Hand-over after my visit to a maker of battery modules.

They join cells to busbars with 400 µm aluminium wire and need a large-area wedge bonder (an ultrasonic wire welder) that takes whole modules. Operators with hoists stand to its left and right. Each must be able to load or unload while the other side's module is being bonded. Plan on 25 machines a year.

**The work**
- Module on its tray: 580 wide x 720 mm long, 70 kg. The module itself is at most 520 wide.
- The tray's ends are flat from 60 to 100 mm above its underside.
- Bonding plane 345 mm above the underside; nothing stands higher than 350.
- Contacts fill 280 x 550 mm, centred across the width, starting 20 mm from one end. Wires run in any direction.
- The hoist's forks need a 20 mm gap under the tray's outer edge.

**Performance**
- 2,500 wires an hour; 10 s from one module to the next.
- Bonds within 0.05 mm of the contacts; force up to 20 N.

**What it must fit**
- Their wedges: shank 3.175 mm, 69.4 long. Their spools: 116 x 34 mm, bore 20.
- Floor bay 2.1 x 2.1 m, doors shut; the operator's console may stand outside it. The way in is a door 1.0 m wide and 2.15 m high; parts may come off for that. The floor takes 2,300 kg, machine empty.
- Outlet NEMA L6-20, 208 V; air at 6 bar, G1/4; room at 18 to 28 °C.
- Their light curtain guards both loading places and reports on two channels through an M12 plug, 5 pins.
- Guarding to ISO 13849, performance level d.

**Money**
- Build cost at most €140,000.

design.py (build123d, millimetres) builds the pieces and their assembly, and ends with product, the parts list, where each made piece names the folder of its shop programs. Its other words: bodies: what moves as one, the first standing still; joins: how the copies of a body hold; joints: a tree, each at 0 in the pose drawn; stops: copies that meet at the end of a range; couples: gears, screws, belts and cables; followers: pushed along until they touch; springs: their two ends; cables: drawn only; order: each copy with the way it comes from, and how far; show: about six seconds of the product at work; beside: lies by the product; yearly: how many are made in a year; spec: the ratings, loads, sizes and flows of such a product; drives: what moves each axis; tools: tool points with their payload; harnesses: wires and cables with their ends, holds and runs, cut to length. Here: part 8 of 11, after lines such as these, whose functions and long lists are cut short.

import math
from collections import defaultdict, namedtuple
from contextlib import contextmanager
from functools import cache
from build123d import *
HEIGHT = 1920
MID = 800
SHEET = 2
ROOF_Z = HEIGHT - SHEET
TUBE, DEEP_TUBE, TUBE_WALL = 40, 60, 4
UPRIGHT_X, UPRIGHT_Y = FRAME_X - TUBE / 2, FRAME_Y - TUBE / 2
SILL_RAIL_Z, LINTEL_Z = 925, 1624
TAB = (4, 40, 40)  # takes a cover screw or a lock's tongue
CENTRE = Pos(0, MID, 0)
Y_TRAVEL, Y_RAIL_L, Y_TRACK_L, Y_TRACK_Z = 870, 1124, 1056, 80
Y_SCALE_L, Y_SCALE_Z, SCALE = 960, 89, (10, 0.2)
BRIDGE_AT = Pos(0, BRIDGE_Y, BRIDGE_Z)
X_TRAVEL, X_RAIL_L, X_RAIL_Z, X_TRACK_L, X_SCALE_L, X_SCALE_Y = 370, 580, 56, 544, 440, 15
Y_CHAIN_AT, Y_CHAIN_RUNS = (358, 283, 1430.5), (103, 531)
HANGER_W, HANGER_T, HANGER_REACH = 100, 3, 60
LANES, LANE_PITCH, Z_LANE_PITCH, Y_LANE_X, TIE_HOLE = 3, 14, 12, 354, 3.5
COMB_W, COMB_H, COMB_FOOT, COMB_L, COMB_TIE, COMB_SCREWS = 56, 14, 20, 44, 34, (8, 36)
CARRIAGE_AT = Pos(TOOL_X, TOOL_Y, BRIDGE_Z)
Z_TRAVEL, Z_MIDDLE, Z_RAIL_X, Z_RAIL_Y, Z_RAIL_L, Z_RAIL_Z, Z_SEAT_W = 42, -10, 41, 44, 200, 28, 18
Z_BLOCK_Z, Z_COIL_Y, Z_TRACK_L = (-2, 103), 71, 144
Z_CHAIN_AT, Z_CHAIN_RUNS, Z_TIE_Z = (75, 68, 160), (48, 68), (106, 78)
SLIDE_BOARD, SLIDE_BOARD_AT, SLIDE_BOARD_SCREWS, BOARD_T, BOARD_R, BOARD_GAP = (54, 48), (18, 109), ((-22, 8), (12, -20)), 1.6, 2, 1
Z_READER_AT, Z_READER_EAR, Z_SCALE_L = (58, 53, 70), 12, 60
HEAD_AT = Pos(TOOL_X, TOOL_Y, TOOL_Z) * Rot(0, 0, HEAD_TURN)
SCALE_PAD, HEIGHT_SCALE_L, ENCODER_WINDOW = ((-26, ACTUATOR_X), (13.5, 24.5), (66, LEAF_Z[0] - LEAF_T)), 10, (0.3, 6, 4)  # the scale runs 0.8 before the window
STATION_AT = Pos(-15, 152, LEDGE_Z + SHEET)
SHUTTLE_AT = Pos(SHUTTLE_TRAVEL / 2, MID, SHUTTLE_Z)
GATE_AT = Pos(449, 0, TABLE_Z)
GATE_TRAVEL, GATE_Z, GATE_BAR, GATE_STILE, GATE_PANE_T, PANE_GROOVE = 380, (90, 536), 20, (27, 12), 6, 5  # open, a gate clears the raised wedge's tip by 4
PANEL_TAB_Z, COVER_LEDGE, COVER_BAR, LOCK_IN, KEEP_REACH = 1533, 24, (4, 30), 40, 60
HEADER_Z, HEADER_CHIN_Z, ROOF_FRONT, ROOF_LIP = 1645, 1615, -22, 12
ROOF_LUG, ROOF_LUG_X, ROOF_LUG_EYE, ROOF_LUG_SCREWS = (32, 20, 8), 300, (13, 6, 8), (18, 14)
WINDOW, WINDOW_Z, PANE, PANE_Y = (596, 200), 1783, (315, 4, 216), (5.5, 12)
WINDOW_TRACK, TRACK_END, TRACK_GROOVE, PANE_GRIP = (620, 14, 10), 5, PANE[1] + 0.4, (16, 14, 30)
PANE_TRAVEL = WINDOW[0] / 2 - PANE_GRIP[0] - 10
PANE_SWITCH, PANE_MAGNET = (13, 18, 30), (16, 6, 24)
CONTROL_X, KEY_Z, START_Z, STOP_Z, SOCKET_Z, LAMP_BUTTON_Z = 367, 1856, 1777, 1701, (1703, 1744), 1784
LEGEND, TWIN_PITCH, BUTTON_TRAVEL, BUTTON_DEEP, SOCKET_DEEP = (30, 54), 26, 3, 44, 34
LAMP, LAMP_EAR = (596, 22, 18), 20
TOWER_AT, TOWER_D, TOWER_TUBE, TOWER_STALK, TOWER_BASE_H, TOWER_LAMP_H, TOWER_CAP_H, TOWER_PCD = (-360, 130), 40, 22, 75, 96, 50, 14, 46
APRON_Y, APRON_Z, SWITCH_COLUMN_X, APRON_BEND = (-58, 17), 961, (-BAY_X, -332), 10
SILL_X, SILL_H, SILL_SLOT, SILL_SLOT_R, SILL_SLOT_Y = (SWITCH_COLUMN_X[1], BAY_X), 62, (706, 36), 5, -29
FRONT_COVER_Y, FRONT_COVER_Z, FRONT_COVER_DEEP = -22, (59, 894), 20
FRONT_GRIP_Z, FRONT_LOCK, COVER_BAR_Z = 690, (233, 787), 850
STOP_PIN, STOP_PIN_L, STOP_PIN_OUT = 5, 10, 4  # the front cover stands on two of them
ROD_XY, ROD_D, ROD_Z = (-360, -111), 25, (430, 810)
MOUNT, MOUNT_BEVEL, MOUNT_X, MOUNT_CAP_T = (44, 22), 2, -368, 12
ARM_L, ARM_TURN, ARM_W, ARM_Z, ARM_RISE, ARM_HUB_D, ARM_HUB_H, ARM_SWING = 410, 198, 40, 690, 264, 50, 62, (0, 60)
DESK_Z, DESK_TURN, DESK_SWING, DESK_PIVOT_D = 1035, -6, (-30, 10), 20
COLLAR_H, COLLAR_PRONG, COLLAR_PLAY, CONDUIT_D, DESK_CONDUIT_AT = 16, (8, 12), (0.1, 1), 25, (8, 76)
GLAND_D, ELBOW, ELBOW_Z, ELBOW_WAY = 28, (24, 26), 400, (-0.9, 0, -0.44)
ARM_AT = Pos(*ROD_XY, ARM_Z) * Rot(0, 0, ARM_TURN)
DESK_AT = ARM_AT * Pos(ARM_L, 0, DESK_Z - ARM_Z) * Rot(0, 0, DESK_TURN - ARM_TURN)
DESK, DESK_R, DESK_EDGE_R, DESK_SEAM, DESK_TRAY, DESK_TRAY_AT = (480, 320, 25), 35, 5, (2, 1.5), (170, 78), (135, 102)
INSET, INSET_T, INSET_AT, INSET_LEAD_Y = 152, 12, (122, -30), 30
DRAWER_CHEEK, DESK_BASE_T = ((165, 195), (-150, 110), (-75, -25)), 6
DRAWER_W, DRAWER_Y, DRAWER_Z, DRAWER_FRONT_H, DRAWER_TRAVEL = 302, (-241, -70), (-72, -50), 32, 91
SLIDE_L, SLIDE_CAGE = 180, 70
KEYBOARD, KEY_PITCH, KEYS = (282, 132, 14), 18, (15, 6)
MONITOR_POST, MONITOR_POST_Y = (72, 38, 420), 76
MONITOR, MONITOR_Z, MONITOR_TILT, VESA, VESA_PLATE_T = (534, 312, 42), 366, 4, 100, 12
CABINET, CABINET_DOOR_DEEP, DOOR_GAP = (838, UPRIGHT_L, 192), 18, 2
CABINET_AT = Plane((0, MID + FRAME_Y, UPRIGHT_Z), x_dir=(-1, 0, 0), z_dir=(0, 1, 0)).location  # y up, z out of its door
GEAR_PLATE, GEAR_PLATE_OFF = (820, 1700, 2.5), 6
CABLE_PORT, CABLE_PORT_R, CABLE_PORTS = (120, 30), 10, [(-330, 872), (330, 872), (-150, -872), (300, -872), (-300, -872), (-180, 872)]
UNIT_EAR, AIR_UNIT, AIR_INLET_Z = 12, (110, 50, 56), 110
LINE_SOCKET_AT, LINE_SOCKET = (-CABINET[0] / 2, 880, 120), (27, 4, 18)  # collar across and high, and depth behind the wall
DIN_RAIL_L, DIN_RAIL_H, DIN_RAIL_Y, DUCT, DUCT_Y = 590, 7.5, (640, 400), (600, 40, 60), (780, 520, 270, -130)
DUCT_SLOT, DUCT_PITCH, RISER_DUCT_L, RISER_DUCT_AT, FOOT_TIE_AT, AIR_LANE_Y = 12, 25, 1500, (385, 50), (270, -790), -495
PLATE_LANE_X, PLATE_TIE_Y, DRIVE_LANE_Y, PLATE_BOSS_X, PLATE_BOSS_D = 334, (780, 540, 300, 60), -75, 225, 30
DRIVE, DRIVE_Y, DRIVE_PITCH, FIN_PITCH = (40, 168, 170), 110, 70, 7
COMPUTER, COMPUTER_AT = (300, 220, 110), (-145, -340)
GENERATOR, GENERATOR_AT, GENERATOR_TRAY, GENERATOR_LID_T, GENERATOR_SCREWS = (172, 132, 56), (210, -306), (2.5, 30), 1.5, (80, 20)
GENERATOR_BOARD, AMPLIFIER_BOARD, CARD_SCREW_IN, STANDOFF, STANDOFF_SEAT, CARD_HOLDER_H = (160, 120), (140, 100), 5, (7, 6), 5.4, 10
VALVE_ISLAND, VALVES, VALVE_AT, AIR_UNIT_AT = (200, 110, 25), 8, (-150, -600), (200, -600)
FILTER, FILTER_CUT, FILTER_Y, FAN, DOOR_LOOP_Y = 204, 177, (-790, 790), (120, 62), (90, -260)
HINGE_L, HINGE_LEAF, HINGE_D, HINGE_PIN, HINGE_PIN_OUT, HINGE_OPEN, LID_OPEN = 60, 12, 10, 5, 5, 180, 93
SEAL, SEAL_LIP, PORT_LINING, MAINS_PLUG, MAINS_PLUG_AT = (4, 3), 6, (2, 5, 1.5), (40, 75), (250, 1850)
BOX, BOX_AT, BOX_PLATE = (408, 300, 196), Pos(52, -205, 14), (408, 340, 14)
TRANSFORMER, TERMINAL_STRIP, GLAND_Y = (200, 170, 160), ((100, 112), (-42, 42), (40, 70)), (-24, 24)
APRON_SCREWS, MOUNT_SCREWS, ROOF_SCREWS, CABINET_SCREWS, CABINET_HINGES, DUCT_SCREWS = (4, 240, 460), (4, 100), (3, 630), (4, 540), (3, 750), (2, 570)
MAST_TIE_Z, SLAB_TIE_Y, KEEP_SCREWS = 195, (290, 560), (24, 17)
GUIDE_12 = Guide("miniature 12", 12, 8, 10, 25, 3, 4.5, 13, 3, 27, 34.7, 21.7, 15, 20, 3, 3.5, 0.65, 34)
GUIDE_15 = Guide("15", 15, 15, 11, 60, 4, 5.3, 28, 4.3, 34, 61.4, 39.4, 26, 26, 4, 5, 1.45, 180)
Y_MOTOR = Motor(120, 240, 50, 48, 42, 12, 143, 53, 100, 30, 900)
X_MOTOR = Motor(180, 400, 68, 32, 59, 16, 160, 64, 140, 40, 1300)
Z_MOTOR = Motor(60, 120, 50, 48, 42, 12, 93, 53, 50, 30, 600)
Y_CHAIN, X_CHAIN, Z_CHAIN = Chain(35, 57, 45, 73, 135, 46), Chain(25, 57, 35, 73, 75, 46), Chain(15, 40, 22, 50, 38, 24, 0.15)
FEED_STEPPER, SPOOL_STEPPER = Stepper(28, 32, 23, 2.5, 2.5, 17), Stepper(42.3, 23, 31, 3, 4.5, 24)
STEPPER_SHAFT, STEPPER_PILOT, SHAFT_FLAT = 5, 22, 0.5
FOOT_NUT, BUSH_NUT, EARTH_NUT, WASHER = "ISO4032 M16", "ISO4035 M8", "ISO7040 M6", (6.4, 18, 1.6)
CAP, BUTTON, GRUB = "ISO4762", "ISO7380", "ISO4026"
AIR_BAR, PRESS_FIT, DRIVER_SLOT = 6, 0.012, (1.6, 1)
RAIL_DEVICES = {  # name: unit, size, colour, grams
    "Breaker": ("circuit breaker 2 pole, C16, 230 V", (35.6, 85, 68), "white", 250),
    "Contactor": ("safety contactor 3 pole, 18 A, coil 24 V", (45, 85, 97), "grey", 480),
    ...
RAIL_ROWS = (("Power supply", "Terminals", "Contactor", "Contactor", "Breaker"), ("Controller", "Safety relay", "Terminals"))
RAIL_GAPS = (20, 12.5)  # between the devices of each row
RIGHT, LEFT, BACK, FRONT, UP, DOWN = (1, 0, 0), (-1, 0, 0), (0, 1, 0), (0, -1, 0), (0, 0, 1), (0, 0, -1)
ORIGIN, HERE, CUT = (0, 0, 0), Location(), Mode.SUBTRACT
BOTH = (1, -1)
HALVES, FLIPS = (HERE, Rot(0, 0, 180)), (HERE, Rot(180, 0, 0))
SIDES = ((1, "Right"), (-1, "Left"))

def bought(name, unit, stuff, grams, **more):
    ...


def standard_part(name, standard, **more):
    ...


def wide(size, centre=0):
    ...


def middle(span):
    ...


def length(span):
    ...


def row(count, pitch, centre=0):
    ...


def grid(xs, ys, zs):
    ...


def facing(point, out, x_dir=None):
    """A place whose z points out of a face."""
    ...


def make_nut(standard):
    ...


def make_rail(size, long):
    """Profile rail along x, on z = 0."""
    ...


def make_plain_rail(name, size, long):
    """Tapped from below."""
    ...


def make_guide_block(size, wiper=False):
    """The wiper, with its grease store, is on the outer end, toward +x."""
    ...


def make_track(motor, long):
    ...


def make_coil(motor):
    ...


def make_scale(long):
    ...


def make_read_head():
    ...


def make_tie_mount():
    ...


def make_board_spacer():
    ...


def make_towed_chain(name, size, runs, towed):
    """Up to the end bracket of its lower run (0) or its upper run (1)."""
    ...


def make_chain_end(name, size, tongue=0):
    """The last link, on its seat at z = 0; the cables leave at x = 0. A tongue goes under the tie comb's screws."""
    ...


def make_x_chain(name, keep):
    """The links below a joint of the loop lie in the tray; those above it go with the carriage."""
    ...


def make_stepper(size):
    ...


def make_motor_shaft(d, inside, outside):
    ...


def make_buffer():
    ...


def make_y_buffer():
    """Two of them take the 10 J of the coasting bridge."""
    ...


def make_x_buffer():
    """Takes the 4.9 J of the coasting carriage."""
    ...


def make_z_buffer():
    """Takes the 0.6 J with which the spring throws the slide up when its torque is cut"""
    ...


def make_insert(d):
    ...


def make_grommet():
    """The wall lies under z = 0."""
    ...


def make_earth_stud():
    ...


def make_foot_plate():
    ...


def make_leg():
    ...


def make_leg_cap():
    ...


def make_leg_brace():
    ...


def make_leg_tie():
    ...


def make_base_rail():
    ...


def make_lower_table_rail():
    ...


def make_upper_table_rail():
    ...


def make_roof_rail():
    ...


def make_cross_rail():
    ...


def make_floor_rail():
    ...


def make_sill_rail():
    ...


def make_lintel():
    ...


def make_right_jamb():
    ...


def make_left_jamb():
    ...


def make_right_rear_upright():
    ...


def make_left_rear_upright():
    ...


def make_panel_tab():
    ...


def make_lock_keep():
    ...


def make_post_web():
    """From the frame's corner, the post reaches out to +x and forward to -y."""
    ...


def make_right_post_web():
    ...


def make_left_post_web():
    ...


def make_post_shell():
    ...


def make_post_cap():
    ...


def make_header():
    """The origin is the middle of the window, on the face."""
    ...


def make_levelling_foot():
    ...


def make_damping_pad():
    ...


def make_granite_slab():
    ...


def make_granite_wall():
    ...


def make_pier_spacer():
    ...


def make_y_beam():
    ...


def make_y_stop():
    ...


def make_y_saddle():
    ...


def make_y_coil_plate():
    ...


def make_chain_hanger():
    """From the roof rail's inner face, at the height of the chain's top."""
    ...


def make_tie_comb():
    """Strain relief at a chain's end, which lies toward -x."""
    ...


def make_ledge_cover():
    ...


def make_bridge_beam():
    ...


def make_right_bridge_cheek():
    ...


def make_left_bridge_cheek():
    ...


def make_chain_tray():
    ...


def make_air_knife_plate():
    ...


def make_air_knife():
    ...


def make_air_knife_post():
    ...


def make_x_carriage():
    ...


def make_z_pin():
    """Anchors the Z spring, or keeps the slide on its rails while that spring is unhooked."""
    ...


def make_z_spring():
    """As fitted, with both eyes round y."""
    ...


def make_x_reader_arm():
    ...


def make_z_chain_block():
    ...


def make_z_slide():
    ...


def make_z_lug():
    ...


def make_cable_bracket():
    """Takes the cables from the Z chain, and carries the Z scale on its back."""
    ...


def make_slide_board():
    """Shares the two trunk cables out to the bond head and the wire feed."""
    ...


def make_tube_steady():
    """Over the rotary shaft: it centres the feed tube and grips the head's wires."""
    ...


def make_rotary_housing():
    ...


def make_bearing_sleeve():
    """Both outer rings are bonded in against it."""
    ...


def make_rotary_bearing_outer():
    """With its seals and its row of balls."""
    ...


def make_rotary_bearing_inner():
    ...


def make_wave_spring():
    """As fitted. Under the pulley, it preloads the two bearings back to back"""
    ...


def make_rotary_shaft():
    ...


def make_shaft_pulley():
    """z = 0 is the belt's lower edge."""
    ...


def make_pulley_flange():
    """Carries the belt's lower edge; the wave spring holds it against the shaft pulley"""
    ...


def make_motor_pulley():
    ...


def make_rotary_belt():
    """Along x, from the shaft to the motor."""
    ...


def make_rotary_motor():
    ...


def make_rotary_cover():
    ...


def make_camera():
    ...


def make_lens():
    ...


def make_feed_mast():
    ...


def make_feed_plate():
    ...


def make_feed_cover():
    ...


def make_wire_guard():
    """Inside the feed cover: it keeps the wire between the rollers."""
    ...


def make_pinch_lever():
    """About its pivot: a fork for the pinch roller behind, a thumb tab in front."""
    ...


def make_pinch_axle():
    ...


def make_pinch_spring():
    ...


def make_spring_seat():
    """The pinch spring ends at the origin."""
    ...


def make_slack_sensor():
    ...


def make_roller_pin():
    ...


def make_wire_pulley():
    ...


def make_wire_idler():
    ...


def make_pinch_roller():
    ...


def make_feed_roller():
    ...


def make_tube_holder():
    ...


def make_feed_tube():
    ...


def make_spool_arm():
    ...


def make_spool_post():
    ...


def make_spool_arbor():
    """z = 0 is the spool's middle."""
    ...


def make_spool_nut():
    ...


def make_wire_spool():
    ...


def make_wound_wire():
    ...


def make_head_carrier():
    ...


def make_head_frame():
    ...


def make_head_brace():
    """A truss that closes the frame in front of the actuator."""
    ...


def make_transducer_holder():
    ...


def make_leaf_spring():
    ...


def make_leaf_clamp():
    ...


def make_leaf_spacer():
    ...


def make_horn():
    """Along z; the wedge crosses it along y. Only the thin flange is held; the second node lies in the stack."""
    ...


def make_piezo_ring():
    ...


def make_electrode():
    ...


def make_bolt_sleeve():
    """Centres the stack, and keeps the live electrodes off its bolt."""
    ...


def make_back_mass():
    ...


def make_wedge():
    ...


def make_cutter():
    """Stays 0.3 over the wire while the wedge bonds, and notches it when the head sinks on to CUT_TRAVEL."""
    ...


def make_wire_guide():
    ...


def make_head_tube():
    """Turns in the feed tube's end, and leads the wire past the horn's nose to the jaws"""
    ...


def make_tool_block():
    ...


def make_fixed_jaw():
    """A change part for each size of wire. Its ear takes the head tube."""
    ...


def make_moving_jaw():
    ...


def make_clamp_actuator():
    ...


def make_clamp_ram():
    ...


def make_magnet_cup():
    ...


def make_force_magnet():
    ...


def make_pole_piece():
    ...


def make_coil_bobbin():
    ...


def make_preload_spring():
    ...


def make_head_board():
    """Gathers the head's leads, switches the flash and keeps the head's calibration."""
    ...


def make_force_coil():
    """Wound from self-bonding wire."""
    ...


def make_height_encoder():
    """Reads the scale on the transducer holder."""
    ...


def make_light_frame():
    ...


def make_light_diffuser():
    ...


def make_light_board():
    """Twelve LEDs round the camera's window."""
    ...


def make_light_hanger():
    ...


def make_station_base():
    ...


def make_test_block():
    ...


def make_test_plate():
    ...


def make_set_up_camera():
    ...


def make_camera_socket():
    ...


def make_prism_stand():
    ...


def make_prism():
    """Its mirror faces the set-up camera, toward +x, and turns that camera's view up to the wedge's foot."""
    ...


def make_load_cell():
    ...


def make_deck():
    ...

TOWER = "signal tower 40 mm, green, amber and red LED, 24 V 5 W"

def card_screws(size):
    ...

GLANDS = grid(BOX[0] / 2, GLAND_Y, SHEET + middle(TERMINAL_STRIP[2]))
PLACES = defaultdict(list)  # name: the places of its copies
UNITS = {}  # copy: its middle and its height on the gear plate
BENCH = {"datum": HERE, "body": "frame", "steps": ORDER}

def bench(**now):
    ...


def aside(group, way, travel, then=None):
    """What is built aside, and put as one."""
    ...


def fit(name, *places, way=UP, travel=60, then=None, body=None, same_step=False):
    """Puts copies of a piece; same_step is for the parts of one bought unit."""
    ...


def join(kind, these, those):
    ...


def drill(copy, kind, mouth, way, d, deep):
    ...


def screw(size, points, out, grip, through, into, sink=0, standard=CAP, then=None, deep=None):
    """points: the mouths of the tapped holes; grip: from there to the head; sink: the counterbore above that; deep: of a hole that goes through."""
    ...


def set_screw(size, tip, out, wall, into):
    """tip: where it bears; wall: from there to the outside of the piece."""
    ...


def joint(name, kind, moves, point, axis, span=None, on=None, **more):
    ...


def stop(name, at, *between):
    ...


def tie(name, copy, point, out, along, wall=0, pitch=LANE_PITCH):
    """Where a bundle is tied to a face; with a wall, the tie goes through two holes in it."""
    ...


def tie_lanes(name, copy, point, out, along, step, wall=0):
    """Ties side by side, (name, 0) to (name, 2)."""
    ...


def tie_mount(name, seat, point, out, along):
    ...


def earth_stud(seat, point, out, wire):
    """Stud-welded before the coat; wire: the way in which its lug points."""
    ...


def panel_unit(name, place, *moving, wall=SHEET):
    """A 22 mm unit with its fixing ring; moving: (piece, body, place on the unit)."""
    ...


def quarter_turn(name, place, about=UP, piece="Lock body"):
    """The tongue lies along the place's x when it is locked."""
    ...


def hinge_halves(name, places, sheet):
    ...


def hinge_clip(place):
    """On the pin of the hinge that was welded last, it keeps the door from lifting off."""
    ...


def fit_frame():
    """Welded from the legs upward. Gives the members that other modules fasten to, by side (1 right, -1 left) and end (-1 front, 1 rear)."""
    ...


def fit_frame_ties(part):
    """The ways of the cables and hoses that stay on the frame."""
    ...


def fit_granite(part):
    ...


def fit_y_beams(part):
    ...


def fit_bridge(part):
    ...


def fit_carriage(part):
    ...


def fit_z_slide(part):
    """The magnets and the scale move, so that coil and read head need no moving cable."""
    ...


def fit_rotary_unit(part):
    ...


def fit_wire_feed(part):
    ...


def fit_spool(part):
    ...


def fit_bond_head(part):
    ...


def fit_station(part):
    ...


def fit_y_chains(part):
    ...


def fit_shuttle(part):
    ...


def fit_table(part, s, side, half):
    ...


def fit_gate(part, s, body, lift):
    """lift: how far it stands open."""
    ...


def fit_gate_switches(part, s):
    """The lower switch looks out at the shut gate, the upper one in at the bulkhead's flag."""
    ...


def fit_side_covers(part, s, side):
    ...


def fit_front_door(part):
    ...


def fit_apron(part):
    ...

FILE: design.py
def fit_front_cover(bar):
    """Stands on two pins, and locks behind the upper bar."""
    feet = grid(wide(2 * FRONT_LOCK[0], middle(SILL_X)), FRONT_COVER_Y + 13, FRONT_COVER_Z[0])
    join("press", fit("Stop pin", *[(x, y, z + STOP_PIN_OUT - STOP_PIN_L) for x, y, z in feet]), bar)
    with aside("front cover", UP, STOP_PIN_OUT + 0.5, (0, -100, 0)):
        cover = fit("Front cover", facing((middle(SILL_X), FRONT_COVER_Y, middle(FRONT_COVER_Z)), BACK, RIGHT))
        for foot in feet:
            drill(bar, "seat", foot, DOWN, STOP_PIN - PRESS_FIT, COVER_BAR[0])
            drill(cover, "clear", foot, UP, STOP_PIN + 0.2, SHEET)
        join("snap", fit("Recessed grip", facing((middle(SILL_X), FRONT_COVER_Y, FRONT_GRIP_Z), FRONT, RIGHT), way=FRONT), cover)
    for s, side in SIDES:
        quarter_turn(f"front {side.lower()} lock", facing((middle(SILL_X) + s * FRONT_LOCK[0], FRONT_COVER_Y, FRONT_LOCK[1]), FRONT, UP))


def fit_header(part):
    with bench(datum=Pos(0, 0, WINDOW_Z)), aside("window", BACK, 30, (0, 0, -22)):
        low = Pos(0, 0, -PANE[2] / 2)
        track = join("glue", fit("Window track", low), part["header"])
        for (s, side), y in zip(SIDES, PANE_Y[::-1]):
            body = f"{side.lower()} pane"
            pane = fit("Window pane", (s * ((WINDOW_TRACK[0] - PANE[0]) / 2 - TRACK_END), y, 0), body=body)
            join("glue", fit("Pane grip", (s * (WINDOW[0] - PANE_GRIP[0]) / 2, y - PANE[1] / 2, 0), way=FRONT, body=body), pane)
            join("glue", fit("Pane magnet", (s * ((WINDOW_TRACK[0] - PANE_MAGNET[0]) / 2 - TRACK_END), y + PANE[1] / 2, 0), way=BACK, body=body), pane)
            joint(body, "slide", body, (0, y, 0), (-s, 0, 0), (0, PANE_TRAVEL))
            stop(body, 0, pane, track)
        join("glue", fit("Window track", Pos(0, 0, 0.5) * Rot(0, 180, 0) * low), part["header"])
    join("glue", fit("Pane switch", *grid(wide(WINDOW_TRACK[0] + PANE_SWITCH[0] - TRACK_END), SHEET, WINDOW_Z), way=BACK), part["header"])

    def on_face(s, z):
        return facing((s * CONTROL_X, 0, z), FRONT, RIGHT)

    pair = panel_unit("Stop body", on_face(1, STOP_Z), ("Stop mushroom", "emergency stop", HERE))
    joint("emergency stop", "slide", "emergency stop", (CONTROL_X, 0, STOP_Z), BACK, (0, BUTTON_TRAVEL), holds_by=pair)
    pair = panel_unit("Key switch", on_face(1, KEY_Z), ("Key", "key", HERE))
    joint("key", "hinge", "key", (CONTROL_X, 0, KEY_Z), BACK, (0, 90), holds_by=pair)
    names = ("off button", "on button")
    body, *keys = panel_unit("Start body", on_face(1, START_Z), *[("Start key", name, (0, y, 0)) for name, y in zip(names, wide(TWIN_PITCH))])
    for name, key, z in zip(names, keys, wide(TWIN_PITCH, START_Z)):
        joint(name, "slide", name, (CONTROL_X, 0, z), BACK, (0, BUTTON_TRAVEL), holds_by=[body, key])
    for z in SOCKET_Z:
        panel_unit("Data socket", on_face(-1, z))
    fit("Lamp knob", on_face(-1, LAMP_BUTTON_Z), way=FRONT)
    fit("Bush nut", facing((-CONTROL_X, SHEET, LAMP_BUTTON_Z), BACK), way=BACK, travel=130, then=(100, 0, 200))
    y, z = MID - UPRIGHT_Y + 4, LINTEL_Z - TUBE / 2
    screw("M4x8", grid(wide(LAMP[0] + LAMP_EAR), y, z), DOWN, SHEET, fit("Work lamp", (0, y, z), way=DOWN), part["lintel"], standard=BUTTON)


def fit_roof(part):
    with aside("roof", UP, 60):
        roof = fit("Roof", (0, 0, ROOF_Z))
        for x in wide(2 * ROOF_LUG_X):
            screw("M4x10", grid(wide(ROOF_LUG_SCREWS[0], x), ROOF_FRONT + ROOF_LUG_SCREWS[1], HEIGHT), DOWN, SHEET, roof, fit("Roof lug", (x, ROOF_FRONT, HEIGHT)), standard=BUTTON, deep=ROOF_LUG[2])
    for s in BOTH:
        screw("M5x8", grid(s * UPRIGHT_X, row(*ROOF_SCREWS, MID), ROOF_Z), UP, SHEET, roof, part["Roof rail", s], standard=BUTTON)
    with bench(datum=Pos(*TOWER_AT, HEIGHT)):
        base, z = fit("Tower base"), TOWER_STALK + TOWER_BASE_H
        for k, (name, colour) in enumerate((("Green lamp", "#14804a"), ("Amber lamp", "#f08a14"), ("Red lamp", "#d8242c"))):
            bought(name, TOWER, ("PC", f"{colour} plastic"), 30)
            fit(name, (0, 0, z + k * TOWER_LAMP_H), same_step=True)
        fit("Tower cap", (0, 0, z + 3 * TOWER_LAMP_H), same_step=True)
        screw("M4x8", [(*polar(TOWER_PCD / 2, a), 0) for a in range(90, 360, 120)], UP, 4, base, roof, standard=BUTTON)


def fit_console_mount(column):
    y, caps = APRON_Y[0] - MOUNT[1] / 2, []
    mount = fit("Console mount", (MOUNT_X, y, ROD_Z[0]), way=FRONT)
    screw("M8x16", grid(MOUNT_X, APRON_Y[0], row(*MOUNT_SCREWS, middle(ROD_Z))), BACK, SHEET, column, mount)
    for name, z, seat, way in (("Lower mount cap", ROD_Z[0] - MOUNT_CAP_T, ROD_Z[0], DOWN), ("Upper mount cap", ROD_Z[1], ROD_Z[1], UP)):
        caps.append((fit(name, (*ROD_XY, z), way=way), seat, way))
        screw("M6x20", grid(wide(24, MOUNT_X), y, seat), way, MOUNT_CAP_T - 6.5, caps[-1][0], mount, 6.5)
    panel_unit("Conduit elbow", facing((MOUNT_X, APRON_Y[0], ELBOW_Z), FRONT, ELBOW_WAY))
    return caps

def fit_console(part):
    with aside("console arm", FRONT, 100):
        rod = fit("Console rod", (*ROD_XY, ROD_Z[0]))
        with bench(datum=Pos(*ROD_XY, ARM_Z)):
            collar = fit("Arm collar", travel=150)
            set_screw("M8x12", (0, -ROD_D / 2, -COLLAR_H / 2), FRONT, (ARM_HUB_D - ROD_D) / 2, collar)
        arm = fit("Console arm", ARM_AT, travel=150, body="console arm")
    for copy, seat, way in part["mount caps"]:
        screw("M8x16", [(*ROD_XY, seat)], way, MOUNT_CAP_T - 8, copy, rod, 8)
    joint("console arm", "hinge", "console arm", (*ROD_XY, ARM_Z), UP, ARM_SWING)
    for end in ARM_SWING:
        stop("console arm", end, arm, collar)
    with bench(datum=DESK_AT, body="desk"):
        fit_desk(arm)


def fit_desk(arm):
    x, y, z = DRAWER_CHEEK
    under, mid = z[0] - DESK_BASE_T, middle(DRAWER_Z)
    with aside("desk", UP, 20):
        desk, post = fit("Desk"), fit("Monitor post", (0, MONITOR_POST_Y, 0))
        fit("Wide washer", *grid(wide(MONITOR_POST[0] - 14), MONITOR_POST_Y, -DESK[2] - WASHER[2]), way=DOWN)
        screw("M6x40", grid(wide(MONITOR_POST[0] - 14), MONITOR_POST_Y, 0), DOWN, DESK[2] + WASHER[2], desk, post)
        for s, name in ((-1, "Keypad"), (1, "Trackball")):
            corners = [(s * INSET_AT[0] + v, INSET_AT[1] + s * v, -INSET_T) for v in wide(60)]
            screw("M4x20", corners, DOWN, DESK[2] - INSET_T, desk, fit(name, (s * INSET_AT[0], INSET_AT[1], 0)))
        cheeks, runners = {}, {}
        for s, side in SIDES:
            cheeks[s], inward = fit(f"{side} drawer cheek", way=DOWN), (-s, 0, 0)
            place = Pos(s * x[0], y[0], mid) * Rot(0, 180 * (s < 0), 0)
            channel, runners[s] = fit("Slide channel", place, way=inward), fit("Slide runner", place, body="drawer", same_step=True)
            screw("M3x8", grid(s * x[0], (y[0] + SLIDE_CAGE + 15, y[0] + SLIDE_L - 8), mid), inward, 1.8, channel, cheeks[s], 3.1, then=(-s * 100, 0, -60))
        with aside("drawer", FRONT, 200), bench(body="drawer"):
            drawer = fit("Drawer")
            front = join("weld", fit("Drawer front", (0, DRAWER_Y[0], mid), way=FRONT), drawer)
        for s in BOTH:
            screw("M3x5", grid(s * DRAWER_W / 2, wide(120, middle(DRAWER_Y)), mid), (-s, 0, 0), SHEET, drawer, runners[s], standard=BUTTON, then=(0, 400, 0))
        keys_at = (DRAWER_Y[0] + KEYBOARD[1] / 2 + 6, DRAWER_Z[0] + SHEET)
        screw("M3x8", grid(wide(200), *keys_at), DOWN, SHEET, drawer, fit("Keyboard", (0, *keys_at), way=BACK, travel=170, body="drawer"), standard=BUTTON)
        with aside("desk base", DOWN, 40):
            base = fit("Desk base", (0, 0, under))
            panel_unit("Conduit plug", facing((*DESK_CONDUIT_AT, under), DOWN), wall=DESK_BASE_T)
        for s in BOTH:
            screw("M6x65", grid(s * middle(x), wide(length(y) - 70, middle(y)), z[1]), DOWN, z[1] - under, [base, cheeks[s]], desk)
    screw("M8x70", [(0, 0, under)], DOWN, ARM_HUB_H + 2, fit("Desk pivot", (0, 0, under), way=DOWN, travel=70), base, 3)
    face = MONITOR_POST_Y - MONITOR_POST[1] / 2
    plate = fit("Monitor plate", (0, face, MONITOR_Z), way=FRONT)
    screw("M5x16", grid(wide(MONITOR_POST[0] - 14), face, wide(50, MONITOR_Z)), FRONT, 4, plate, post, VESA_PLATE_T)
    with bench(datum=DESK_AT * Pos(0, face - VESA_PLATE_T, MONITOR_Z) * Rot(-MONITOR_TILT, 0, 0)):
        screw("M4x16", grid(wide(VESA), 0, wide(VESA)), BACK, 7, plate, fit("Monitor", way=FRONT), 10)
    joint("desk", "hinge", "desk", (0, 0, under), UP, DESK_SWING, "console arm")
    for end in DESK_SWING:
        stop("desk", end, base, arm)
    joint("drawer", "slide", "drawer", (0, y[0], mid), BACK, (0, DRAWER_TRAVEL))
    stop("drawer", DRAWER_TRAVEL, front, cheeks[1])


def fit_amplifier(rail, x, y):
    with aside("amplifier", UP, 60), bench(datum=BENCH["datum"] * Pos(x, y, DIN_RAIL_H)):
        holder, board = join("snap", fit("Card holder"), rail), fit("Amplifier board", (0, 0, CARD_HOLDER_H))
        screw("M3x10", [(*at, CARD_HOLDER_H) for at in card_screws(AMPLIFIER_BOARD)], UP, BOARD_T, board, holder)
    UNITS[board] = (x, y, AMPLIFIER_BOARD[1])


def fit_generator(plate):
    h, t = GENERATOR[1], GENERATOR_TRAY[0]
    with bench(datum=BENCH["datum"] * Pos(*GENERATOR_AT)):
        with aside("generator", UP, 100):
            tray, holes, top = fit("Generator tray"), card_screws(GENERATOR_BOARD), t + STANDOFF[1]
            posts = join("press", fit("Standoff", *[(*at, t) for at in holes]), tray)
            board = fit("Generator board", (0, 0, top))
            for at, post in zip(holes, posts):
                screw("M3x6", [(*at, top)], UP, BOARD_T, board, post)
        screw("M5x6", [(s * GENERATOR_SCREWS[0] / 4, s * (h + UNIT_EAR) / 2, 0) for s in BOTH], UP, t, tray, plate, standard=BUTTON)
    UNITS[board] = (*GENERATOR_AT, h)


def close_generator():
    """Once its plugs are in."""
    (w, _, deep), (pitch, z) = GENERATOR, GENERATOR_SCREWS
    with bench(datum=PLACES["Generator tray"][0]):
        lid = fit("Generator lid", Pos(0, 0, deep) * FLIPS[1], way=UP, travel=deep + 20)
        for s in BOTH:
            screw("M3x5", grid(s * (w / 2 - GENERATOR_LID_T), wide(pitch), z), (s, 0, 0), GENERATOR_LID_T, lid, "Generator tray-1", standard=BUTTON)


def fit_gear_plate():
    plate = fit("Gear plate", (0, 0, -GEAR_PLATE[2]))
    for y in DUCT_Y:
        screw("M4x6", grid(row(*DUCT_SCREWS), y, 0), UP, 2, fit("Wiring duct", (0, y, 0)), plate, standard=BUTTON)
    for x in wide(2 * RISER_DUCT_AT[0]):
        screw("M4x6", grid(x, row(3, RISER_DUCT_L / 2 - 50, RISER_DUCT_AT[1]), 0), UP, 2, fit("Riser duct", facing((x, RISER_DUCT_AT[1], 0), UP, BACK)), plate, standard=BUTTON)
    for y, devices, gap in zip(DIN_RAIL_Y, RAIL_ROWS, RAIL_GAPS):
        rail, x = fit("DIN rail", (0, y, 0)), 30 - DIN_RAIL_L / 2
        screw("M4x6", grid(row(*DUCT_SCREWS), y, 0), UP, 1, rail, plate, standard=BUTTON)
        for name in devices:
            unit, size, colour, grams = RAIL_DEVICES[name]
            bought(name, unit, ("PA6", f"{colour} plastic"), grams)
            UNITS[join("snap", fit(name, (x + size[0] / 2, y, DIN_RAIL_H)), rail)] = (x + size[0] / 2, y, size[1])
            x += size[0] + gap
    fit_amplifier(rail, x + AMPLIFIER_BOARD[0] / 2, DIN_RAIL_Y[-1])
    fit_generator(plate)
    for name, size, places in (("Servo drive", DRIVE, [(x, DRIVE_Y) for x in row(5, DRIVE_PITCH)]), ("Computer", COMPUTER, [COMPUTER_AT]),
                               ("Valve island", VALVE_ISLAND, [VALVE_AT]), ("Air unit", AIR_UNIT, [AIR_UNIT_AT])):
        for x, y in places:
            ears = [(x + s * (size[0] / 2 - 10), y + s * (size[1] + UNIT_EAR) / 2, 0) for s in BOTH]
            unit = fit(name, (x, y, 0))
            screw("M5x6", ears, UP, SHEET, unit, plate, standard=BUTTON)
            UNITS[unit] = (x, y, size[1])
    for s, side in SIDES:  # the bundles from the Y chains run down the plate's edges, and turn in under the drives
        for k, y in enumerate(PLATE_TIE_Y):
            tie_lanes(f"{side} plate {k}", plate, (-s * PLATE_LANE_X, y, 0), UP, BACK, (-s * LANE_PITCH, 0, 0), GEAR_PLATE[2])
        tie(f"{side} foot", plate, (-s * FOOT_TIE_AT[0], FOOT_TIE_AT[1], 0), UP, FRONT, GEAR_PLATE[2])
    for k, x in enumerate(wide(300, -80)):
        tie(("dump valve", k), plate, (x, AIR_LANE_Y, 0), UP, RIGHT, GEAR_PLATE[2])
    tie("across", plate, (60, FOOT_TIE_AT[1] + 50, 0), UP, RIGHT, GEAR_PLATE[2])
    for k, x in enumerate(row(7, DRIVE_PITCH)):
        tie_lanes(f"drives {k}", plate, (x, DRIVE_LANE_Y, 0), UP, RIGHT, (0, LANE_PITCH, 0), GEAR_PLATE[2])
    for k, y in enumerate(row(3, -240, COMPUTER_AT[1] - 80)):
        tie(("air", k), plate, (-PLATE_LANE_X, y, 0), UP, BACK, GEAR_PLATE[2])
    tie("valves", plate, (VALVE_AT[0], 50 - GEAR_PLATE[1] / 2, 0), UP, FRONT, GEAR_PLATE[2])
    return plate


def fit_cabinet(part):
    w, _, deep = CABINET
    face, seam = deep + DOOR_GAP + CABINET_DOOR_DEEP, deep + DOOR_GAP / 2
    places = [facing((-w / 2, y, seam), LEFT, UP) for y in row(*CABINET_HINGES)]
    with aside("cabinet", UP, 100):
        shell = fit("Cabinet")
        leaves = hinge_halves("Hinge leaf", places, shell)
        feet = grid(wide(2 * PLATE_BOSS_X), row(3, GEAR_PLATE[1] / 2 - 20), SHEET)
        bosses = join("weld", fit("Plate boss", *feet), shell)
        earth_stud(shell, (w / 2 - SHEET, FOOT_TIE_AT[1] - 90, 40), LEFT, BACK)
        join("glue", fit("Port grommet", *[(x, y, 0) for x, y in CABLE_PORTS]), shell)
    for s in BOTH:
        screw("M6x12", grid(-s * UPRIGHT_X, row(*CABINET_SCREWS), 0), UP, SHEET, shell, part["upright", s, 1], standard=BUTTON)
    with aside("gear plate", UP, deep), bench(datum=CABINET_AT * Pos(0, 0, SHEET + GEAR_PLATE_OFF + GEAR_PLATE[2])):
        plate = fit_gear_plate()
    for (x, y, z), boss in zip(feet, bosses):
        screw("M6x8", [(x, y, z + GEAR_PLATE_OFF)], UP, GEAR_PLATE[2], plate, boss, standard=BUTTON)
    close_generator()
    keep = fit("Door keep", Pos(w / 2 - SHEET, -KEEP_REACH, deep) * HALVES[1])
    screw("M4x8", grid(w / 2 - SHEET, wide(KEEP_SCREWS[0], -KEEP_REACH), deep - KEEP_SCREWS[1]), RIGHT, SHEET, shell, keep, standard=BUTTON)
    panel_unit("Air inlet", facing((w / 2, AIR_UNIT_AT[1], AIR_INLET_Z), RIGHT))
    panel_unit("Line socket", facing(LINE_SOCKET_AT, LEFT))
    tie_mount("door post", shell, (SHEET - w / 2, DOOR_LOOP_Y[0], deep - 14), RIGHT, FRONT)
    with aside("cabinet door", BACK, TAB[1], (0, 0, 80)), bench(body="cabinet door"):
        door = fit("Cabinet door", Pos(0, 0, face) * FLIPS[1])
        flaps = hinge_halves("Hinge flap", places, door)
        earth_stud(door, (60 - w / 2, DOOR_LOOP_Y[1] - 150, face - SHEET), DOWN, BACK)
        tie_mount("door", door, (24 - w / 2, DOOR_LOOP_Y[1], face - SHEET), DOWN, FRONT)
        for k, y in enumerate(row(3, -450, -100)):
            tie_mount(("door", k), door, (-250, y, face - SHEET), DOWN, FRONT)
        for y in FILTER_Y:
            join("snap", fit("Filter fan", (0, y, face), travel=70), door)
        quarter_turn("cabinet lock", facing((w / 2 - LOCK_IN, 0, face), UP, FRONT), DOWN)
        join("glue", fit("Door seal", Pos(0, 0, deep + DOOR_GAP) * FLIPS[1], way=DOWN), door)
    hinge_clip(places[-1])
    joint("cabinet door", "hinge", "cabinet door", (-(w + HINGE_D) / 2, 0, seam), FRONT, (0, HINGE_OPEN), after={"cabinet lock": 90})
    stop("cabinet door", HINGE_OPEN, leaves[0], flaps[0])


def fit_transformer_box():
    w, deep, high = BOX
    face, seam = high + DOOR_GAP + CABINET_DOOR_DEEP, high + DOOR_GAP / 2
    plate = fit("Box plate", (0, (deep - BOX_PLATE[1]) / 2, 0))
    places = [facing((x, deep / 2, seam), BACK, UP) for x in wide(w - 140)]
    with aside("box", UP, 20):
        shell = fit("Box")
        hinge_halves("Hinge leaf", places, shell)
        join("weld", fit("Angle keep", Pos(-KEEP_REACH, SHEET - deep / 2, high) * Rot(0, 0, 90)), shell)
        earth_stud(shell, (150, deep / 2 - SHEET, high - 50), FRONT, LEFT)
        for at in GLANDS:
            panel_unit("Cable gland", facing(at, RIGHT))
    core = fit("Transformer", (0, 0, SHEET), travel=high)
    screw("M8x16", grid(wide(TRANSFORMER[0] - 30), wide(TRANSFORMER[1] - 30), 0), UP, SHEET + HANGER_T, [core, shell], plate)
    with aside("box lid", RIGHT, TAB[1], (0, 0, 40)), bench(body="box lid"):
        lid = fit("Box lid", Pos(0, 0, face) * FLIPS[1])
        hinge_halves("Hinge flap", places, lid)
        earth_stud(lid, (-40, deep / 2 - 30, face - SHEET), DOWN, RIGHT)
        quarter_turn("box lock", facing((0, LOCK_IN - deep / 2, face), UP, LEFT), DOWN, "Box lock body")
        join("glue", fit("Lid seal", Pos(0, 0, high + DOOR_GAP) * FLIPS[1], way=DOWN), lid)
    hinge_clip(places[-1])
    joint("box lid", "hinge", "box lid", (0, (deep + HINGE_D) / 2, seam), LEFT, (0, LID_OPEN), after={"box lock": 90})


def fit_machine():
    with bench(datum=CENTRE):
        part = fit_frame()
        fit_frame_ties(part)
        fit_granite(part)
        fit_y_beams(part)
    with bench(datum=BRIDGE_AT, body="bridge"):
        fit_bridge(part)
    with bench(datum=CARRIAGE_AT, body="carriage"):
        fit_carriage(part)
        fit_z_slide(part)
        fit_spool(part)
    with bench(datum=CARRIAGE_AT, body="z slide"):
        fit_rotary_unit(part)
        fit_wire_feed(part)
    with bench(datum=HEAD_AT, body="head"):
        fit_bond_head(part)
    with bench(datum=STATION_AT):
        fit_station(part)
    with bench(datum=CENTRE):
        fit_y_chains(part)
    with bench(datum=SHUTTLE_AT, body="shuttle"):
        fit_shuttle(part)
    fit_header(part)
    for (s, side), half, lift in zip(SIDES, HALVES, (GATE_TRAVEL, 0)):
        with bench(datum=CENTRE * half):
            fit_side_covers(part, s, side.lower())
        fit_table(part, s, side, half)
        fit_gate_switches(part, s)
        with bench(datum=CENTRE * half * GATE_AT):
            fit_gate(part, s, f"{side.lower()} gate", lift)
    fit_front_door(part)
    fit_apron(part)
    with bench(datum=BOX_AT), aside("transformer box", FRONT, 100):
        fit_transformer_box()
    with bench(datum=CABINET_AT):
        fit_cabinet(part)
    fit("Mains plug", facing((*MAINS_PLUG_AT, MAINS_PLUG[0] / 2), BACK))
    fit_roof(part)
    fit_console(part)


standard_part("Foot nut", FOOT_NUT)
standard_part("Bush nut", BUSH_NUT)
standard_part("Earth nut", EARTH_NUT)
fit_machine()

if __name__ == "__main__":
    assembly = Compound(children=[
        *[at * make_foot_plate() for at in PLACES["Foot plate"]],  # Foot plate
        *[at * make_leg() for at in PLACES["Leg"]],  # Leg
        *[at * make_leg_cap() for at in PLACES["Leg cap"]],  # Leg cap
        *[at * make_leg_brace() for at in PLACES["Leg brace"]],  # Leg brace
        *[at * make_leg_tie() for at in PLACES["Leg tie"]],  # Leg tie
        *[at * make_base_rail() for at in PLACES["Base rail"]],  # Base rail
        *[at * make_right_jamb() for at in PLACES["Right jamb"]],  # Right jamb
        *[at * make_panel_tab() for at in PLACES["Panel tab"]],  # Panel tab
        *[at * make_lock_keep() for at in PLACES["Lock keep"]],  # Lock keep
        *[at * make_right_rear_upright() for at in PLACES["Right rear upright"]],  # Right rear upright
        *[at * make_lower_table_rail() for at in PLACES["Lower table rail"]],  # Lower table rail
        *[at * make_upper_table_rail() for at in PLACES["Upper table rail"]],  # Upper table rail
        *[at * make_roof_rail() for at in PLACES["Roof rail"]],  # Roof rail
        *[at * make_left_jamb() for at in PLACES["Left jamb"]],  # Left jamb
        *[at * make_left_rear_upright() for at in PLACES["Left rear upright"]],  # Left rear upright
        *[at * make_floor_rail() for at in PLACES["Floor rail"]],  # Floor rail
        *[at * make_sill_rail() for at in PLACES["Sill rail"]],  # Sill rail
        *[at * make_lintel() for at in PLACES["Lintel"]],  # Lintel
        *[at * make_cross_rail() for at in PLACES["Cross rail"]],  # Cross rail
        *[at * make_post_web() for at in PLACES["Post web"]],  # Post web
        *[at * make_post_shell() for at in PLACES["Post shell"]],  # Post shell
        *[at * make_post_cap() for at in PLACES["Post cap"]],  # Post cap
        *[at * make_right_post_web() for at in PLACES["Right post web"]],  # Right post web
        *[at * make_left_post_web() for at in PLACES["Left post web"]],  # Left post web
        *[at * make_header() for at in PLACES["Header"]],  # Header
        *[at * make_earth_stud() for at in PLACES["Earth stud"]],  # Earth stud
        *[at * make_levelling_foot() for at in PLACES["Levelling foot"]],  # Levelling foot
        *[at * make_nut(FOOT_NUT) for at in PLACES["Foot nut"]],  # Foot nut
        *[at * make_grommet() for at in PLACES["Grommet"]],  # Grommet
        *[at * make_damping_pad() for at in PLACES["Damping pad"]],  # Damping pad
        *[at * make_granite_slab() for at in PLACES["Granite slab"]],  # Granite slab
        *[at * make_tie_mount() for at in PLACES["Tie mount"]],  # Tie mount
        *[at * make_insert(12) for at in PLACES["Insert M12"]],  # Insert M12
        *[at * make_deck() for at in PLACES["Deck"]],  # Deck
        *[at * make_insert(8) for at in PLACES["Insert M8"]],  # Insert M8
        *[at * make_granite_wall() for at in PLACES["Granite wall"]],  # Granite wall
        *[at * make_insert(16) for at in PLACES["Insert M16"]],  # Insert M16
        *[at * make_ledge_cover() for at in PLACES["Ledge cover"]],  # Ledge cover
        *[at * make_insert(6) for at in PLACES["Insert M6"]],  # Insert M6
        *[at * make_pier_spacer() for at in PLACES["Pier spacer"]],  # Pier spacer
        *[at * make_y_beam() for at in PLACES["Y beam"]],  # Y beam
        *[at * make_rail(GUIDE_15, Y_RAIL_L) for at in PLACES["Y rail"]],  # Y rail
        *[at * make_guide_block(GUIDE_15, True) for at in PLACES["Guide block 15"]],  # Guide block 15
        *[at * make_track(Y_MOTOR, Y_TRACK_L) for at in PLACES["Y magnet track"]],  # Y magnet track
        *[at * make_scale(Y_SCALE_L) for at in PLACES["Y scale"]],  # Y scale
        *[at * make_y_stop() for at in PLACES["Y stop"]],  # Y stop
        *[at * make_y_buffer() for at in PLACES["Y buffer"]],  # Y buffer
        *[at * make_x_buffer() for at in PLACES["X buffer"]],  # X buffer
        *[at * make_buffer() for at in PLACES["Buffer"]],  # Buffer
        *[at * make_bridge_beam() for at in PLACES["Bridge beam"]],  # Bridge beam
        *[at * make_plain_rail("X rail", GUIDE_15, X_RAIL_L) for at in PLACES["X rail"]],  # X rail
        *[at * make_track(X_MOTOR, X_TRACK_L) for at in PLACES["X magnet track"]],  # X magnet track
        *[at * make_scale(X_SCALE_L) for at in PLACES["X scale"]],  # X scale
        *[at * make_right_bridge_cheek() for at in PLACES["Right bridge cheek"]],  # Right bridge cheek
        *[at * make_read_head() for at in PLACES["Read head"]],  # Read head
        *[at * make_y_saddle() for at in PLACES["Y saddle"]],  # Y saddle
        *[at * make_tie_comb() for at in PLACES["Tie comb"]],  # Tie comb
        *[at * make_left_bridge_cheek() for at in PLACES["Left bridge cheek"]],  # Left bridge cheek
        *[at * make_chain_tray() for at in PLACES["Chain tray"]],  # Chain tray
        *[at * make_x_chain("X chain", Keep.BOTTOM) for at in PLACES["X chain"]],  # X chain
        *[at * make_x_chain("X chain upper run", Keep.TOP) for at in PLACES["X chain upper run"]],  # X chain upper run
        *[at * make_air_knife_post() for at in PLACES["Air knife post"]],  # Air knife post
        *[at * make_air_knife_plate() for at in PLACES["Air knife plate"]],  # Air knife plate
        *[at * make_air_knife() for at in PLACES["Air knife"]],  # Air knife
        *[at * make_y_coil_plate() for at in PLACES["Y coil plate"]],  # Y coil plate
        *[at * make_coil(Y_MOTOR) for at in PLACES["Y motor coil"]],  # Y motor coil
        *[at * make_x_carriage() for at in PLACES["X carriage"]],  # X carriage
        *[at * make_coil(X_MOTOR) for at in PLACES["X motor coil"]],  # X motor coil
        *[at * make_x_reader_arm() for at in PLACES["X reader arm"]],  # X reader arm
        *[at * make_z_chain_block() for at in PLACES["Z chain block"]],  # Z chain block
        *[at * make_rail(GUIDE_12, Z_RAIL_L) for at in PLACES["Z rail"]],  # Z rail
        *[at * make_guide_block(GUIDE_12) for at in PLACES["Guide block 12"]],  # Guide block 12
        *[at * make_track(Z_MOTOR, Z_TRACK_L) for at in PLACES["Z magnet track"]],  # Z magnet track
        *[at * make_scale(Z_SCALE_L) for at in PLACES["Z scale"]],  # Z scale
        *[at * make_tube_steady() for at in PLACES["Tube steady"]],  # Tube steady
        *[at * make_board_spacer() for at in PLACES["Board spacer"]],  # Board spacer
        *[at * make_slide_board() for at in PLACES["Slide board"]],  # Slide board
        *[at * make_z_pin() for at in PLACES["Z pin"]],  # Z pin
        *[at * make_z_slide() for at in PLACES["Z slide"]],  # Z slide
        *[at * make_coil(Z_MOTOR) for at in PLACES["Z motor coil"]],  # Z motor coil
        *[at * make_z_lug() for at in PLACES["Z lug"]],  # Z lug
        *[at * make_z_buffer() for at in PLACES["Z buffer"]],  # Z buffer
        *[at * make_cable_bracket() for at in PLACES["Cable bracket"]],  # Cable bracket
        *[at * make_z_spring() for at in PLACES["Z spring"]],  # Z spring
        *[at * make_towed_chain("Z chain", Z_CHAIN, Z_CHAIN_RUNS, 1) for at in PLACES["Z chain"]],  # Z chain
        *[at * make_chain_end("Z chain end", Z_CHAIN) for at in PLACES["Z chain end"]],  # Z chain end
        *[at * make_spool_arm() for at in PLACES["Spool arm"]],  # Spool arm
        *[at * make_spool_post() for at in PLACES["Spool post"]],  # Spool post
        *[at * make_stepper(SPOOL_STEPPER) for at in PLACES["Spool motor"]],  # Spool motor
        *[at * make_motor_shaft(STEPPER_SHAFT, SPOOL_STEPPER.long - 4, SPOOL_STEPPER.shaft) for at in PLACES["Spool motor shaft"]],  # Spool motor shaft
        *[at * make_spool_arbor() for at in PLACES["Spool arbor"]],  # Spool arbor
        *[at * make_wire_spool() for at in PLACES["Wire spool"]],  # Wire spool
        *[at * make_wound_wire() for at in PLACES["Wound wire"]],  # Wound wire
        *[at * make_spool_nut() for at in PLACES["Spool nut"]],  # Spool nut
        *[at * make_rotary_housing() for at in PLACES["Rotary housing"]],  # Rotary housing
        *[at * make_bearing_sleeve() for at in PLACES["Bearing sleeve"]],  # Bearing sleeve
        *[at * make_rotary_bearing_outer() for at in PLACES["Rotary bearing outer"]],  # Rotary bearing outer
        *[at * make_rotary_bearing_inner() for at in PLACES["Rotary bearing inner"]],  # Rotary bearing inner
        *[at * make_rotary_shaft() for at in PLACES["Rotary shaft"]],  # Rotary shaft
        *[at * make_wave_spring() for at in PLACES["Wave spring"]],  # Wave spring
        *[at * make_rotary_motor() for at in PLACES["Rotary motor"]],  # Rotary motor
        *[at * make_motor_shaft(6, 40, 25) for at in PLACES["Rotary motor shaft"]],  # Rotary motor shaft
        *[at * make_shaft_pulley() for at in PLACES["Shaft pulley"]],  # Shaft pulley
        *[at * make_pulley_flange() for at in PLACES["Pulley flange"]],  # Pulley flange
        *[at * make_rotary_belt() for at in PLACES["Rotary belt"]],  # Rotary belt
        *[at * make_motor_pulley() for at in PLACES["Motor pulley"]],  # Motor pulley
        *[at * make_lens() for at in PLACES["Lens"]],  # Lens
        *[at * make_camera() for at in PLACES["Camera"]],  # Camera
        *[at * make_rotary_cover() for at in PLACES["Rotary cover"]],  # Rotary cover
        *[at * make_feed_mast() for at in PLACES["Feed mast"]],  # Feed mast
        *[at * make_feed_plate() for at in PLACES["Feed plate"]],  # Feed plate
        *[at * make_tube_holder() for at in PLACES["Tube holder"]],  # Tube holder
        *[at * make_feed_tube() for at in PLACES["Feed tube"]],  # Feed tube
        *[at * make_stepper(FEED_STEPPER) for at in PLACES["Feed motor"]],  # Feed motor
        *[at * make_motor_shaft(STEPPER_SHAFT, FEED_STEPPER.long - 4, FEED_STEPPER.shaft) for at in PLACES["Feed motor shaft"]],  # Feed motor shaft
        *[at * make_feed_roller() for at in PLACES["Feed roller"]],  # Feed roller
        *[at * make_wire_idler() for at in PLACES["Wire idler"]],  # Wire idler
        *[at * make_roller_pin() for at in PLACES["Roller pin"]],  # Roller pin
        *[at * make_wire_pulley() for at in PLACES["Wire pulley"]],  # Wire pulley
        *[at * make_pinch_lever() for at in PLACES["Pinch lever"]],  # Pinch lever
        *[at * make_pinch_roller() for at in PLACES["Pinch roller"]],  # Pinch roller
        *[at * make_pinch_axle() for at in PLACES["Pinch axle"]],  # Pinch axle
        *[at * make_pinch_spring() for at in PLACES["Pinch spring"]],  # Pinch spring
        *[at * make_spring_seat() for at in PLACES["Spring seat"]],  # Spring seat
        *[at * make_slack_sensor() for at in PLACES["Slack sensor"]],  # Slack sensor
        *[at * make_feed_cover() for at in PLACES["Feed cover"]],  # Feed cover
        *[at * make_wire_guard() for at in PLACES["Wire guard"]],  # Wire guard
        *[at * make_head_carrier() for at in PLACES["Head carrier"]],  # Head carrier
        *[at * make_light_hanger() for at in PLACES["Light hanger"]],  # Light hanger
        *[at * make_light_frame() for at in PLACES["Light frame"]],  # Light frame

        *[at * make_light_diffuser() for at in PLACES["Light diffuser"]],  # Light diffuser
        *[at * make_light_board() for at in PLACES["Light board"]],  # Light board
        *[at * make_head_frame() for at in PLACES["Head frame"]],  # Head frame
        *[at * make_head_brace() for at in PLACES["Head brace"]],  # Head brace
        *[at * make_magnet_cup() for at in PLACES["Magnet cup"]],  # Magnet cup
        *[at * make_force_magnet() for at in PLACES["Force magnet"]],  # Force magnet
        *[at * make_pole_piece() for at in PLACES["Pole piece"]],  # Pole piece
        *[at * make_force_coil() for at in PLACES["Force coil"]],  # Force coil
        *[at * make_coil_bobbin() for at in PLACES["Coil bobbin"]],  # Coil bobbin
        *[at * make_transducer_holder() for at in PLACES["Transducer holder"]],  # Transducer holder
        *[at * make_preload_spring() for at in PLACES["Preload spring"]],  # Preload spring
        *[at * make_horn() for at in PLACES["Horn"]],  # Horn
        *[at * make_piezo_ring() for at in PLACES["Piezo ring"]],  # Piezo ring
        *[at * make_electrode() for at in PLACES["Electrode"]],  # Electrode
        *[at * make_bolt_sleeve() for at in PLACES["Bolt sleeve"]],  # Bolt sleeve
        *[at * make_back_mass() for at in PLACES["Back mass"]],  # Back mass
        *[at * make_leaf_spring() for at in PLACES["Leaf spring"]],  # Leaf spring
        *[at * make_leaf_spacer() for at in PLACES["Leaf spacer"]],  # Leaf spacer
        *[at * make_leaf_clamp() for at in PLACES["Leaf clamp"]],  # Leaf clamp
        *[at * make_height_encoder() for at in PLACES["Height encoder"]],  # Height encoder
        *[at * make_scale(HEIGHT_SCALE_L) for at in PLACES["Height scale"]],  # Height scale
        *[at * make_head_board() for at in PLACES["Head board"]],  # Head board
        *[at * make_clamp_actuator() for at in PLACES["Clamp actuator"]],  # Clamp actuator
        *[at * make_clamp_ram() for at in PLACES["Clamp ram"]],  # Clamp ram
        *[at * make_moving_jaw() for at in PLACES["Moving jaw"]],  # Moving jaw
        *[at * make_tool_block() for at in PLACES["Tool block"]],  # Tool block
        *[at * make_fixed_jaw() for at in PLACES["Fixed jaw"]],  # Fixed jaw
        *[at * make_head_tube() for at in PLACES["Head tube"]],  # Head tube
        *[at * make_wedge() for at in PLACES["Wedge"]],  # Wedge
        *[at * make_cutter() for at in PLACES["Cutter"]],  # Cutter
        *[at * make_wire_guide() for at in PLACES["Wire guide"]],  # Wire guide
        *[at * make_station_base() for at in PLACES["Station base"]],  # Station base
        *[at * make_test_block() for at in PLACES["Test block"]],  # Test block
        *[at * make_set_up_camera() for at in PLACES["Set-up camera"]],  # Set-up camera
        *[at * make_prism_stand() for at in PLACES["Prism stand"]],  # Prism stand
        *[at * make_prism() for at in PLACES["Prism"]],  # Prism
        *[at * make_load_cell() for at in PLACES["Load cell"]],  # Load cell
        *[at * make_test_plate() for at in PLACES["Test plate"]],  # Test plate
        *[at * make_camera_socket() for at in PLACES["Camera socket"]],  # Camera socket
        *[at * make_towed_chain("Y chain", Y_CHAIN, Y_CHAIN_RUNS, 0) for at in PLACES["Y chain"]],  # Y chain
        *[at * make_chain_end("Y chain end", Y_CHAIN, COMB_FOOT) for at in PLACES["Y chain end"]],  # Y chain end
        *[at * make_chain_hanger() for at in PLACES["Chain hanger"]],  # Chain hanger
